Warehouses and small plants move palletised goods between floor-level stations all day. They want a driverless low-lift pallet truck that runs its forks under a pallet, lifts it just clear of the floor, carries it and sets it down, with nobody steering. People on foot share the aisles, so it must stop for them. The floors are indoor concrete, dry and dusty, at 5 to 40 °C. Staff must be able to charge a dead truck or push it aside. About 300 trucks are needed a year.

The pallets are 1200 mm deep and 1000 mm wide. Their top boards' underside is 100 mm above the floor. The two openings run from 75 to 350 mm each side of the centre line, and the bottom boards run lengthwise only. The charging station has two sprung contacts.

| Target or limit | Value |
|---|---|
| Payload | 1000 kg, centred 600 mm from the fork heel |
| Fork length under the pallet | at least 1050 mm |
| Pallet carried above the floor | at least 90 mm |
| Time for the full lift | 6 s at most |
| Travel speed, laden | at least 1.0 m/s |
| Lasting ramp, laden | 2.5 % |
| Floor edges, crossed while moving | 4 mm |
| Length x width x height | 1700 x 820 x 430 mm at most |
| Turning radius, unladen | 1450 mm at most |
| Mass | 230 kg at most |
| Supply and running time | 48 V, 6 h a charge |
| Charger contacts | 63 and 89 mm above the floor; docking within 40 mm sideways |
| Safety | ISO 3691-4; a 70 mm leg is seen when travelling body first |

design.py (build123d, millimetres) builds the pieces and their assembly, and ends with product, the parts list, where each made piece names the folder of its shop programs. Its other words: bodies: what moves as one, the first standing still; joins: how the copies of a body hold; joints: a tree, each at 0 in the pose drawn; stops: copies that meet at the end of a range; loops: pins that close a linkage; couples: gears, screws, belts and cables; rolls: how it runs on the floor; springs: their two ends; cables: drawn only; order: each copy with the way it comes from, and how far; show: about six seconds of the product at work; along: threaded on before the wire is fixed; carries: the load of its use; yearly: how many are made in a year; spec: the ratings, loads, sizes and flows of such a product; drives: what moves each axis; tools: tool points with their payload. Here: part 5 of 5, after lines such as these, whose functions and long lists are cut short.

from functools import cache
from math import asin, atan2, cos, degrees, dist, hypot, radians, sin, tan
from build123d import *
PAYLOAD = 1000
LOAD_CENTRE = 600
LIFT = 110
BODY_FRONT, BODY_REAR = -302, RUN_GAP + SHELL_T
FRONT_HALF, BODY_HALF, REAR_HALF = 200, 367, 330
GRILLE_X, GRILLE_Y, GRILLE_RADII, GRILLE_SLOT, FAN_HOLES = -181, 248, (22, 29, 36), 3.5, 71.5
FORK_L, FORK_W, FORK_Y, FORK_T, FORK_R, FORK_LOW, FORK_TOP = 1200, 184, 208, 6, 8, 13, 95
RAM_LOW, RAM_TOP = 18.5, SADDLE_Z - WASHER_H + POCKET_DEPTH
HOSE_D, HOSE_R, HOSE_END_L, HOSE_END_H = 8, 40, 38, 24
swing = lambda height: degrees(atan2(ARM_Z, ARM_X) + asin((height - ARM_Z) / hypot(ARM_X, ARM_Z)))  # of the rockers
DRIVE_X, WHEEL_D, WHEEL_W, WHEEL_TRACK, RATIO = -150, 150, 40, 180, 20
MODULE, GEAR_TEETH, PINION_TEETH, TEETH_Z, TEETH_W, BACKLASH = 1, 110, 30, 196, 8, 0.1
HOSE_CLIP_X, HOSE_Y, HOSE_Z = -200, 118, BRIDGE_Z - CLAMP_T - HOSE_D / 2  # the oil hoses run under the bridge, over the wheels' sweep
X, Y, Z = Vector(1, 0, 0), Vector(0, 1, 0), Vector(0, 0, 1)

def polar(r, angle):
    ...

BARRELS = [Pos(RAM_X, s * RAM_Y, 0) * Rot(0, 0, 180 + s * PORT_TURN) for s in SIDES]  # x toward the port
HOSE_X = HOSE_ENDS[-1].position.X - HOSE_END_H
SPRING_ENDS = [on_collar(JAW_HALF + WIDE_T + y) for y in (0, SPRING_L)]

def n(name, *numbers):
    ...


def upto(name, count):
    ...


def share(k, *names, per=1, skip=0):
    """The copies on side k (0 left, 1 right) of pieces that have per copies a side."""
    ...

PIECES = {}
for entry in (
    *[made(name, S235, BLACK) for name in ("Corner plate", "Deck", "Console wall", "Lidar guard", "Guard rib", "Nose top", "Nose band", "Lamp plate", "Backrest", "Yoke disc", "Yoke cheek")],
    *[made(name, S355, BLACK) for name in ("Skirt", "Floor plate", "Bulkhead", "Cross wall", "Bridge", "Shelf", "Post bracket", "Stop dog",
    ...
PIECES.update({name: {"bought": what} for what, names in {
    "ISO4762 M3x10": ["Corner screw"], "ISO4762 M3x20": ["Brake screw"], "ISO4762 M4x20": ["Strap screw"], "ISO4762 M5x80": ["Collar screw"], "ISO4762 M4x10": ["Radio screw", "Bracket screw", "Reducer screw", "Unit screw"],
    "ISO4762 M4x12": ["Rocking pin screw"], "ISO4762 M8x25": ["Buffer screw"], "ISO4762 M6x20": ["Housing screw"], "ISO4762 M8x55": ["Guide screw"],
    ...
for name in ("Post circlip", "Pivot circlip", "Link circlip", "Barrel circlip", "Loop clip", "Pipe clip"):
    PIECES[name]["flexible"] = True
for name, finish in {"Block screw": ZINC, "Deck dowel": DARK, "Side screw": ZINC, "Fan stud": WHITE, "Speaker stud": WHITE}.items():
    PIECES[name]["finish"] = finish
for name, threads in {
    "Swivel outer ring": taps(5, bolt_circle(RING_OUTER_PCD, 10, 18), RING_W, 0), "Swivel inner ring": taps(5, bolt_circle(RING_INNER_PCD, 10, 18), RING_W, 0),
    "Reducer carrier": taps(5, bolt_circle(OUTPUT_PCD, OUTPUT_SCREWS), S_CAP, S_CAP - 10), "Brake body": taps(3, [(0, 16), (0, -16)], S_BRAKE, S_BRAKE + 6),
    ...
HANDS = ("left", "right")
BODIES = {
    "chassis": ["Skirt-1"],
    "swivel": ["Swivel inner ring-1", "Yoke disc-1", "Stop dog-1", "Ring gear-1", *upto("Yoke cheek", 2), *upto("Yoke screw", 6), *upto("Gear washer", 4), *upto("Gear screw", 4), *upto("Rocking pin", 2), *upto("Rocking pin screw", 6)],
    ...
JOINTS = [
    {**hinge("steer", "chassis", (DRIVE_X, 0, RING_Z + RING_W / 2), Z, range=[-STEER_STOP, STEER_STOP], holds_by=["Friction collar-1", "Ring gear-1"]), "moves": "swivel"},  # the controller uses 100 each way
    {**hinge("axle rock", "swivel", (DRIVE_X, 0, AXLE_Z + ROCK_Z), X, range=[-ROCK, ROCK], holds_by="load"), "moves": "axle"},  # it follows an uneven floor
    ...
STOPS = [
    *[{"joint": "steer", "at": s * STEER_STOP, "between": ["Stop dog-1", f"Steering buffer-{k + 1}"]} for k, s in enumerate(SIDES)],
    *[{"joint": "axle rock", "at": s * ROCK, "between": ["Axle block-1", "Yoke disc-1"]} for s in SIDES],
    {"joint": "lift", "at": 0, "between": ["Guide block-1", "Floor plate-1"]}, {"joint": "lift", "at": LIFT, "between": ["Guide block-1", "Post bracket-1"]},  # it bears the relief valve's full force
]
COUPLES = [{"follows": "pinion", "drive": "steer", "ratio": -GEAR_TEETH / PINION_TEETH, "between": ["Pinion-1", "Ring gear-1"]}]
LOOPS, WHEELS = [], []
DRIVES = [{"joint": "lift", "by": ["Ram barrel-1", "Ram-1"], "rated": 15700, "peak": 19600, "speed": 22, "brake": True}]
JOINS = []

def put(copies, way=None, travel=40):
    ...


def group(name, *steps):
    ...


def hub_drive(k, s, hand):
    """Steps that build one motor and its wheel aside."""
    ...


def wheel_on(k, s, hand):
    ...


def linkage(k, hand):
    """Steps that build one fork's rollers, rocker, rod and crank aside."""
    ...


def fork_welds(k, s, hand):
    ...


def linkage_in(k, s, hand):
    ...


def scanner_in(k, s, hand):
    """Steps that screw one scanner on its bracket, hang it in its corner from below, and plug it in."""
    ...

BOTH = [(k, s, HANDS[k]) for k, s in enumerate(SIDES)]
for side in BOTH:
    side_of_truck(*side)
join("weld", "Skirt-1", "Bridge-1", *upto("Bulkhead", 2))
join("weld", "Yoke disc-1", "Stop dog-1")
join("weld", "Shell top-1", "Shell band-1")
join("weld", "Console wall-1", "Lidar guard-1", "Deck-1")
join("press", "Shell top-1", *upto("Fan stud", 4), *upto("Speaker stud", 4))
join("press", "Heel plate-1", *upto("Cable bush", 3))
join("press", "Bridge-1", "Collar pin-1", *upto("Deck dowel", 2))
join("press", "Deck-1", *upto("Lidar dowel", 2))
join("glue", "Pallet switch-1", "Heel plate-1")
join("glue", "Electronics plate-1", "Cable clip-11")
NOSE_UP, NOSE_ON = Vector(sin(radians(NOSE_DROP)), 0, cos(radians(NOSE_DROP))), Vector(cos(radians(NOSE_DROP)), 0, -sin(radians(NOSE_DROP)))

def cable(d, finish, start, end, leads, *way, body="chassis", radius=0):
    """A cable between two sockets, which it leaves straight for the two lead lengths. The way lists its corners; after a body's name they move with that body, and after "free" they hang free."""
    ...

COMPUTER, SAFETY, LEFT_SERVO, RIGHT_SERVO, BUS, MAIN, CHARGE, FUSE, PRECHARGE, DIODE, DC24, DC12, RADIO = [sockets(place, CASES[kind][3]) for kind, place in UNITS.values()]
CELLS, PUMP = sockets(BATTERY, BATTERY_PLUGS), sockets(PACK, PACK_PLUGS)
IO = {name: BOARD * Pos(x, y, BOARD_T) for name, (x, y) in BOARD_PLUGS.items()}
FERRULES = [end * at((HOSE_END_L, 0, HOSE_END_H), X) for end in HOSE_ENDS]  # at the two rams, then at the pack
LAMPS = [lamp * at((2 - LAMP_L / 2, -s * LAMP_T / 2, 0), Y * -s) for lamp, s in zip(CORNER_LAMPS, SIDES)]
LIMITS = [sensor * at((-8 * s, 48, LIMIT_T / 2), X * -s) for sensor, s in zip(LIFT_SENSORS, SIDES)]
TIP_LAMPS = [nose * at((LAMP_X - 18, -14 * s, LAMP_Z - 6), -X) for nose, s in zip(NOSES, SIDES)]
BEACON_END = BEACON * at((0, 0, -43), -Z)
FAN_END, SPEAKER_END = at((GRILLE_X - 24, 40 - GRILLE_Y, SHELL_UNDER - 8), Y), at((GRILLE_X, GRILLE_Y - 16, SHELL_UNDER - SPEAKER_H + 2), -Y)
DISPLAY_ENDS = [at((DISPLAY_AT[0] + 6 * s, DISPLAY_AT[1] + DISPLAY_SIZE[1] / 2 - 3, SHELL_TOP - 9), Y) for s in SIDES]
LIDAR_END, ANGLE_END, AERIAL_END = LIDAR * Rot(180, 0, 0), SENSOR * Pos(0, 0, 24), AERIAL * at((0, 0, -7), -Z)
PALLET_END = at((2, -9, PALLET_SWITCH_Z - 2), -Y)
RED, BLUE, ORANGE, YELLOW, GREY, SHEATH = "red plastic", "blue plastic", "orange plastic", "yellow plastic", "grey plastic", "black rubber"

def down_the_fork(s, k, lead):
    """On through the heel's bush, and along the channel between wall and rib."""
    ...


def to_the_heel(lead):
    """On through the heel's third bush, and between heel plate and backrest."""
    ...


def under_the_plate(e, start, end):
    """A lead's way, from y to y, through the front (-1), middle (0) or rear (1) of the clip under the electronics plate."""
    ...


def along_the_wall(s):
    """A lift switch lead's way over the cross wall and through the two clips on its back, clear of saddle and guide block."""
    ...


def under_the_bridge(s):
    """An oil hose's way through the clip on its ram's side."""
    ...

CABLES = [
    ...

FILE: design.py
    cable(3, YELLOW, SAFETY[12], ANGLE_END, (39, 11), (-180, -120, 257)),
    cable(3, GREY, SAFETY[3], LIMITS[1], (13, 46), (-107, -130, 217), *under_the_plate(1, -48, 71), (-94, 130, 216), *along_the_wall(1)),
    cable(3, GREY, SAFETY[4], COMPUTER[4], (9, 22), (-195, -154, 268), (-198, 128, 273)),
    # Computer
    cable(4, SHEATH, DC12[1], COMPUTER[0], (7, 21), (-254, 168, 122)),
    cable(3, GREY, COMPUTER[8], CELLS[4], (9, 11), (-252, 169, 263)),
    cable(4, GREY, COMPUTER[6], LIDAR_END, (31, 14), (-164, 120, 269)),
    cable(4, GREY, COMPUTER[5], RADIO[0], (5, 18), (-188, 152, 229)),
    cable(3, SHEATH, RADIO[1], AERIAL_END, (31, 10), (-69, 91, 274)),
    cable(3, SHEATH, COMPUTER[2], SPEAKER_END, (10, 10), (GRILLE_X, 168, 270), (GRILLE_X, 208, 270)),
    cable(3, GREY, COMPUTER[3], LEFT_SERVO[3], (20, 16), (-112, 131, 213), (-103, 54, 219), *under_the_plate(-1, 8, -8)),
    cable(3, GREY, COMPUTER[7], RIGHT_SERVO[3], (52, 10)),
    cable(3, GREY, IO["computer"], COMPUTER[1], (29, 14), (-171, 145, 273)),
    # IO board
    cable(3.5, SHEATH, IO["supply"], DC24[2], (12, 11), (-269, -129, 260), (-256, -169, 147)),
    cable(4, GREY, IO["pack"], PUMP[1], (20, 11)),
    cable(3, GREY, IO["lift sensor"], LIMITS[0], (16, 46), (-119, -160, 245), *along_the_wall(-1)),
    cable(3, SHEATH, IO["left corner"], LAMPS[0], (16, 9), (-236, -155, 245), (-256, -156, 148), (-252, -210, 97)),
    cable(3, SHEATH, IO["right corner"], LAMPS[1], (18, 8), (-253, 114, 266), (-257, 198, 144), (-247, 235, 95)),
    cable(3, SHEATH, IO["fan"], FAN_END, (8, 48)),
    cable(3, SHEATH, IO["display"], DISPLAY_ENDS[0], (32, 5)),
    cable(3, GREY, IO["display bus"], DISPLAY_ENDS[1], (16, 76)),
    cable(3, SHEATH, IO["beacon"], BEACON_END, (10, 6), (-85, -29, 262)),
    cable(3, SHEATH, IO["left lamp"], TIP_LAMPS[0], (15, 20), (-126, -160, 242), *down_the_fork(-1, 0, 24)),
    cable(3, SHEATH, IO["right lamp"], TIP_LAMPS[1], (11, 20), (-101, -37, 253), (-76, 46, 247), (-71, 52, 237), *down_the_fork(1, 0, 19)),
    cable(3, GREY, IO["pallet"], PALLET_END, (41, 20), (-117, -149, 233), *to_the_heel(17)),
    # Oil hoses: thermoplastic DN4, 280 bar, least bend radius 40. Each is free for 100 or more from the pack, which moves on its mounts
    cable(HOSE_D, SHEATH, FERRULES[2], FERRULES[0], (HOSE_R, 15), *under_the_bridge(-1), radius=HOSE_R),
    cable(HOSE_D, SHEATH, FERRULES[3], FERRULES[1], (HOSE_R, 15), *[(HOSE_X, y, HOSE_Z) for y in (0, HOSE_Y)], *under_the_bridge(1), radius=HOSE_R),
]

ORDER = [
    put("Skirt-1"), put(upto("Corner plate", 2) + upto("Corner lug", 2), -Z, 90), put(upto("Floor plate", 2), -Z), put(upto("Bulkhead", 2), Z, 260), put(upto("Cross wall", 2), Z, 260), put(upto("Shelf", 2), Z, 180),
    put("Bridge-1", Z, 110), put(upto("Post bracket", 2), Z), *[put(f"Cable bush-{k + 4}", Y * -s) for k, s, hand in BOTH],
    group("charging block", put("Charging block-1"), put(upto("Charging strip", 2), -X), put(upto("Strip screw", 4), -X), put(upto("Contact sleeve", 2), X), put(upto("Cable lug", 2), X),
          put(upto("Strip nut", 4), X)),
    put("@charging block", X, 330), put(upto("Block screw", 4), -X), put(upto("Block nut", 4), X),
    *[step for k, s, hand in BOTH for step in (
        group(f"{hand} lens", put(f"Corner lens-{k + 1}"), put(f"Corner lamp-{k + 1}", X)),
        put(f"@{hand} lens", Vector(-1, s, 0).normalized(), 50), put(f"Lift sensor-{k + 1}", X, 50), put(share(k, "Side screw", per=2), Y * s))],
    put(upto("Corner screw", 4), -Z, 90), put(upto("Pipe clip", 3), -Z, 200), put(n("Clip screw", 8, 9, 10), -Z, 200), put(n("Cable clip", 7, 8, 9, 10), X),
    *[put(share(k, "Steering buffer", "Buffer tube"), -Z, 200) for k in (0, 1)], put(upto("Buffer screw", 2), -Z, 200),

    *[step for side in BOTH for step in hub_drive(*side)],
    group("axle", put("Axle block-1"), *[put(f"Rocking bush-{k + 1}", X * s) for k, s, hand in BOTH], *[step for side in BOTH for step in wheel_on(*side)],
          put("Socket plate-1", Z), put(upto("Axle socket", 2) + upto("Socket screw", 2), Z),
          put("Axle plug-1", Z), put("Axle plug-2", Z)),  # the plugs are tightened on the bench; their cables go up through the swivel, and come apart at the servo drives
    group("drive unit", put("Yoke disc-1"), put(upto("Yoke cheek", 2), -Z), put("Stop dog-1", X), put(["Swivel outer ring-1", "Swivel inner ring-1"], Z), put(upto("Yoke screw", 6), -Z, 60),
          put("@axle", -Z, 100),
          *[step for k, s, hand in BOTH for step in (put(f"Rocking pin-{k + 1}", X * s), put(share(k, "Rocking pin screw", per=3), X * s))]),
    put("@drive unit", -Z, 230), put(upto("Ring screw", 10), Z), put("Ring gear-1", Z), put("Collar pin-1", Z),
    group("collar", put("Friction collar-1"), put("Collar washer-1", -Y), put("Collar screw-1", -Y, 90), *[put(c, Y, 50) for c in ("Collar washer-2", "Collar spring-1", "Collar washer-3", "Collar nut-1")]),
    put("@collar", Z), put(upto("Gear washer", 4), Z), put(upto("Gear screw", 4), Z, 50),  # the washers keep the collar down; its nut is then set to the spring's length
    group("angle sensor", put("Sensor bracket-1"), put(["Angle sensor-1", "Angle sensor shaft-1"], Z), put(upto("Sensor screw", 3), -Z), put("Pinion-1", -Z),
          put("Pinion screw-1", polar(1, 180 + 180 / PINION_TEETH) + (0,))),
    {**put("@angle sensor"), "path": [[-25, 0, 0], [0, 0, 90]]}, put(upto("Bracket screw", 2), Z),

    *[step for k, s, hand in BOTH for step in fork_welds(k, s, hand) + linkage(k, hand)],
    put(upto("Ram seat", 2), X, 80), *[{**put(f"@{hand} ram"), "path": [[0, 0, 27], [100, 0, 0]]} for hand in HANDS], put(upto("Barrel circlip", 2), -Z),
    *[{**put(f"Hose end-{k + 1}"), "path": [[0, 0, 10], [0, -s * 20, 0], [120, 0, 0]]} for k, s, hand in BOTH], put(upto("Track", 2), X, 130), put(upto("Track screw", 6), -Z),
    *[put(f"@{hand} guide", X, 70) for hand in HANDS], put(upto("Guide post", 2), Z, 280), put(upto("Post circlip", 2), -Z),
    group("fork frame", put("Heel plate-1"), *[put(f"@{hand} fork", X) for hand in HANDS], put(upto("Gusset", 4), -X), put(upto("Saddle", 2), Z), put("Backrest-1", Z, 100),
          put("Pallet switch-1", -Z, 70), put(upto("Cable clip", 6), -Z, 60), put(upto("Cable bush", 3) + n("Loop clip", 5, 6), -X), put(n("Clip screw", 5, 6), -X),
          put(upto("Tip sensor", 2), NOSE_ON, 50), {**put(upto("Sensor locknut", 2)), "path": [list(NOSE_ON * -37), list(NOSE_UP * -70)]},
          put(upto("Tip lamp", 2), -NOSE_UP), put(upto("Lamp screw", 4), -NOSE_UP), put(upto("Nose plug", 2), NOSE_UP),
          *[step for side in BOTH for step in linkage_in(*side)]),
    put("@fork frame", X, 130), put(upto("Ram screw", 2), Z, 130),
    *[{**put(upto("Guide screw", 8)[k::2]), "path": [[-110, 0, 0], [0, 0, rise]]} for k, rise in enumerate((-80, 170))],  # the guide blocks are tightened as they stand on their posts
    *[put(share(k, "Castor plate", "Castor fork", "Castor wheel"), -Z, 130) for k in (0, 1)], put(upto("Castor screw", 8), -Z, 120),
    *[step for side in BOTH for step in scanner_in(*side)],

    put(upto("Deck dowel", 2), Z), put(n("Loop clip", 3, 4), Z), put(n("Clip screw", 3, 4), Z), put(["Control converter-1", "Computer converter-1"], Z, 260),
    put(["Computer-1", "Safety controller-1", "Distribution block-1", "Fuse holder-1", "Precharge unit-1", "Charging diode-1", *upto("Servo drive", 2), *upto("Contactor", 2)], Z, 100), put(upto("Unit screw", 24), Z, 100),
    put([*upto("Pack mount", 4), "Battery plinth-1"], Z, 170), put(["Power pack-1", "Battery-1"], Z, 170), put(n("Hose end", 3, 4), -X, 60),
    *[group(f"strap {k}", put(f"Battery strap-{k}"), put(f"Strap pad-{k}", -Z)) for k in (1, 2)], *[put(f"@strap {k}", Z, 170) for k in (1, 2)],
    put(upto("Strap screw", 4) + upto("Pack nut", 4), Z, 170),
    group("electronics", put("Electronics plate-1"), put(["Loop clip-7", "Cable clip-11"], -Z), put("Clip screw-7", -Z), put("Clip nut-3", Z),
          put(["Radio-1", *upto("Board standoff", 4), *upto("Loop clip", 2)], Z), put(upto("Radio screw", 2) + upto("Clip screw", 2), Z),
          put(upto("Radio nut", 2) + upto("Board nut", 4) + upto("Clip nut", 2), -Z), put("IO board-1", Z), put(upto("Board screw", 4), Z)),
    put(upto("Pillar", 4), Z, 100), put("@electronics", Z, 60), put(n("Pillar", 5, 6, 7, 8), Z, 60),

    group("shell", put("Shell top-1"), put("Shell band-1", -Z), put(upto("Fan stud", 4) + upto("Speaker stud", 4), Z), put(["Fan-1", "Speaker-1"], -Z), put("Fan guard-1", -Z), put(upto("Grille nut", 8), -Z),
          put("Display-1", Z), put("Display bracket-1", -Z), put(upto("Display nut", 2), -Z)),
    put("@shell", Z, 180), put(upto("Shell screw", 2), -X),
    group("lidar", put("Lidar seat-1"), put(["Lidar base-1", "Lidar window-1", "Lidar lamps-1"], Z)),
    group("deck", put("Console wall-1"), put(upto("Guard rib", 2), Z), put("Lidar guard-1", Z), put("Deck-1", -Z), put(["Stop button body-1", "Stop button head-1"], Z), put(["Main switch-1", "Main switch knob-1"], Z), put("Beacon-1", Z),
          put("Service socket-1", Y), put("Service socket nut-1", -Y), put(upto("Panel nut", 3), -Z, 80), put(["Stop button contacts-1", "Main switch contacts-1", "Beacon terminals-1"], -Z, 80), {**put("Aerial-1"), "path": [[-7.5, 0, 0], [0, 60, 0]]}, put("Aerial nut-1", X, 15),
          put("@lidar", -X, 180), put(upto("Lidar dowel", 2), -Z), put(upto("Lidar screw", 3), -Z)),
    put("@deck", Z), put(upto("Deck screw", 4), Z),
]


def lifted(height):
    """The lift's height, with the angle at which the floor keeps the roller carriers level."""
    return {"lift": height, **{f"{hand} carrier": -round(swing(height), 2) for hand in HANDS}}


def steered(angle):
    """The swivel's angle, with the turns of the two wheels that bring it there."""
    return {"steer": angle, **{f"{hand} wheel": -s * angle * WHEEL_TRACK / WHEEL_D for k, s, hand in BOTH}}


product = {
    "name": "Driverless low-lift pallet truck, 1000 kg",
    "yearly": 300,
    "pieces": PIECES, "bodies": BODIES, "joins": JOINS, "joints": JOINTS, "stops": STOPS, "loops": LOOPS, "couples": COUPLES, "drives": DRIVES,
    "tools": [{"on": "Left fork-1", "at": [LOAD_CENTRE, 0, FORK_TOP], "payload_kg": PAYLOAD}],
    "rolls": {"along": list(X), "wheels": WHEELS},
    "carries": [{"on": ["Left fork-1", "Right fork-1"], "newtons": round(9.81 * PAYLOAD)}],
    "springs": [{"copy": "Collar spring-1", "from": ["chassis", list(SPRING_ENDS[0].position)], "to": ["chassis", list(SPRING_ENDS[1].position)]}],
    "cables": CABLES, "order": ORDER,
    "show": [
        {"move": {"roll": 400}, "seconds": 1.2},
        *[{"move": lifted(height), "seconds": 0.15, "steady": True} for height in range(10, LIFT + 1, 10)],
        {"move": {"roll": 0}, "seconds": 1.2},
        {"move": steered(60), "seconds": 0.8},
        {"move": steered(-60), "seconds": 1},
        {"move": steered(0), "seconds": 0.5},
        *[{"move": lifted(height), "seconds": 0.1, "steady": True} for height in range(LIFT - 10, -1, -10)],
    ],
    "spec": {"size": [FORK_L - BODY_FRONT, 2 * BODY_HALF, 385], "grams": 200000,
             "volts": 48, "run_hours": 6,
             "flows": [{"of": "oil", "bar": 200, "in": list(ferrule.position + X), "out": list(b.position + Z * (RAM_LOW - 0.5))} for b, ferrule in zip(BARRELS, FERRULES)]},
}
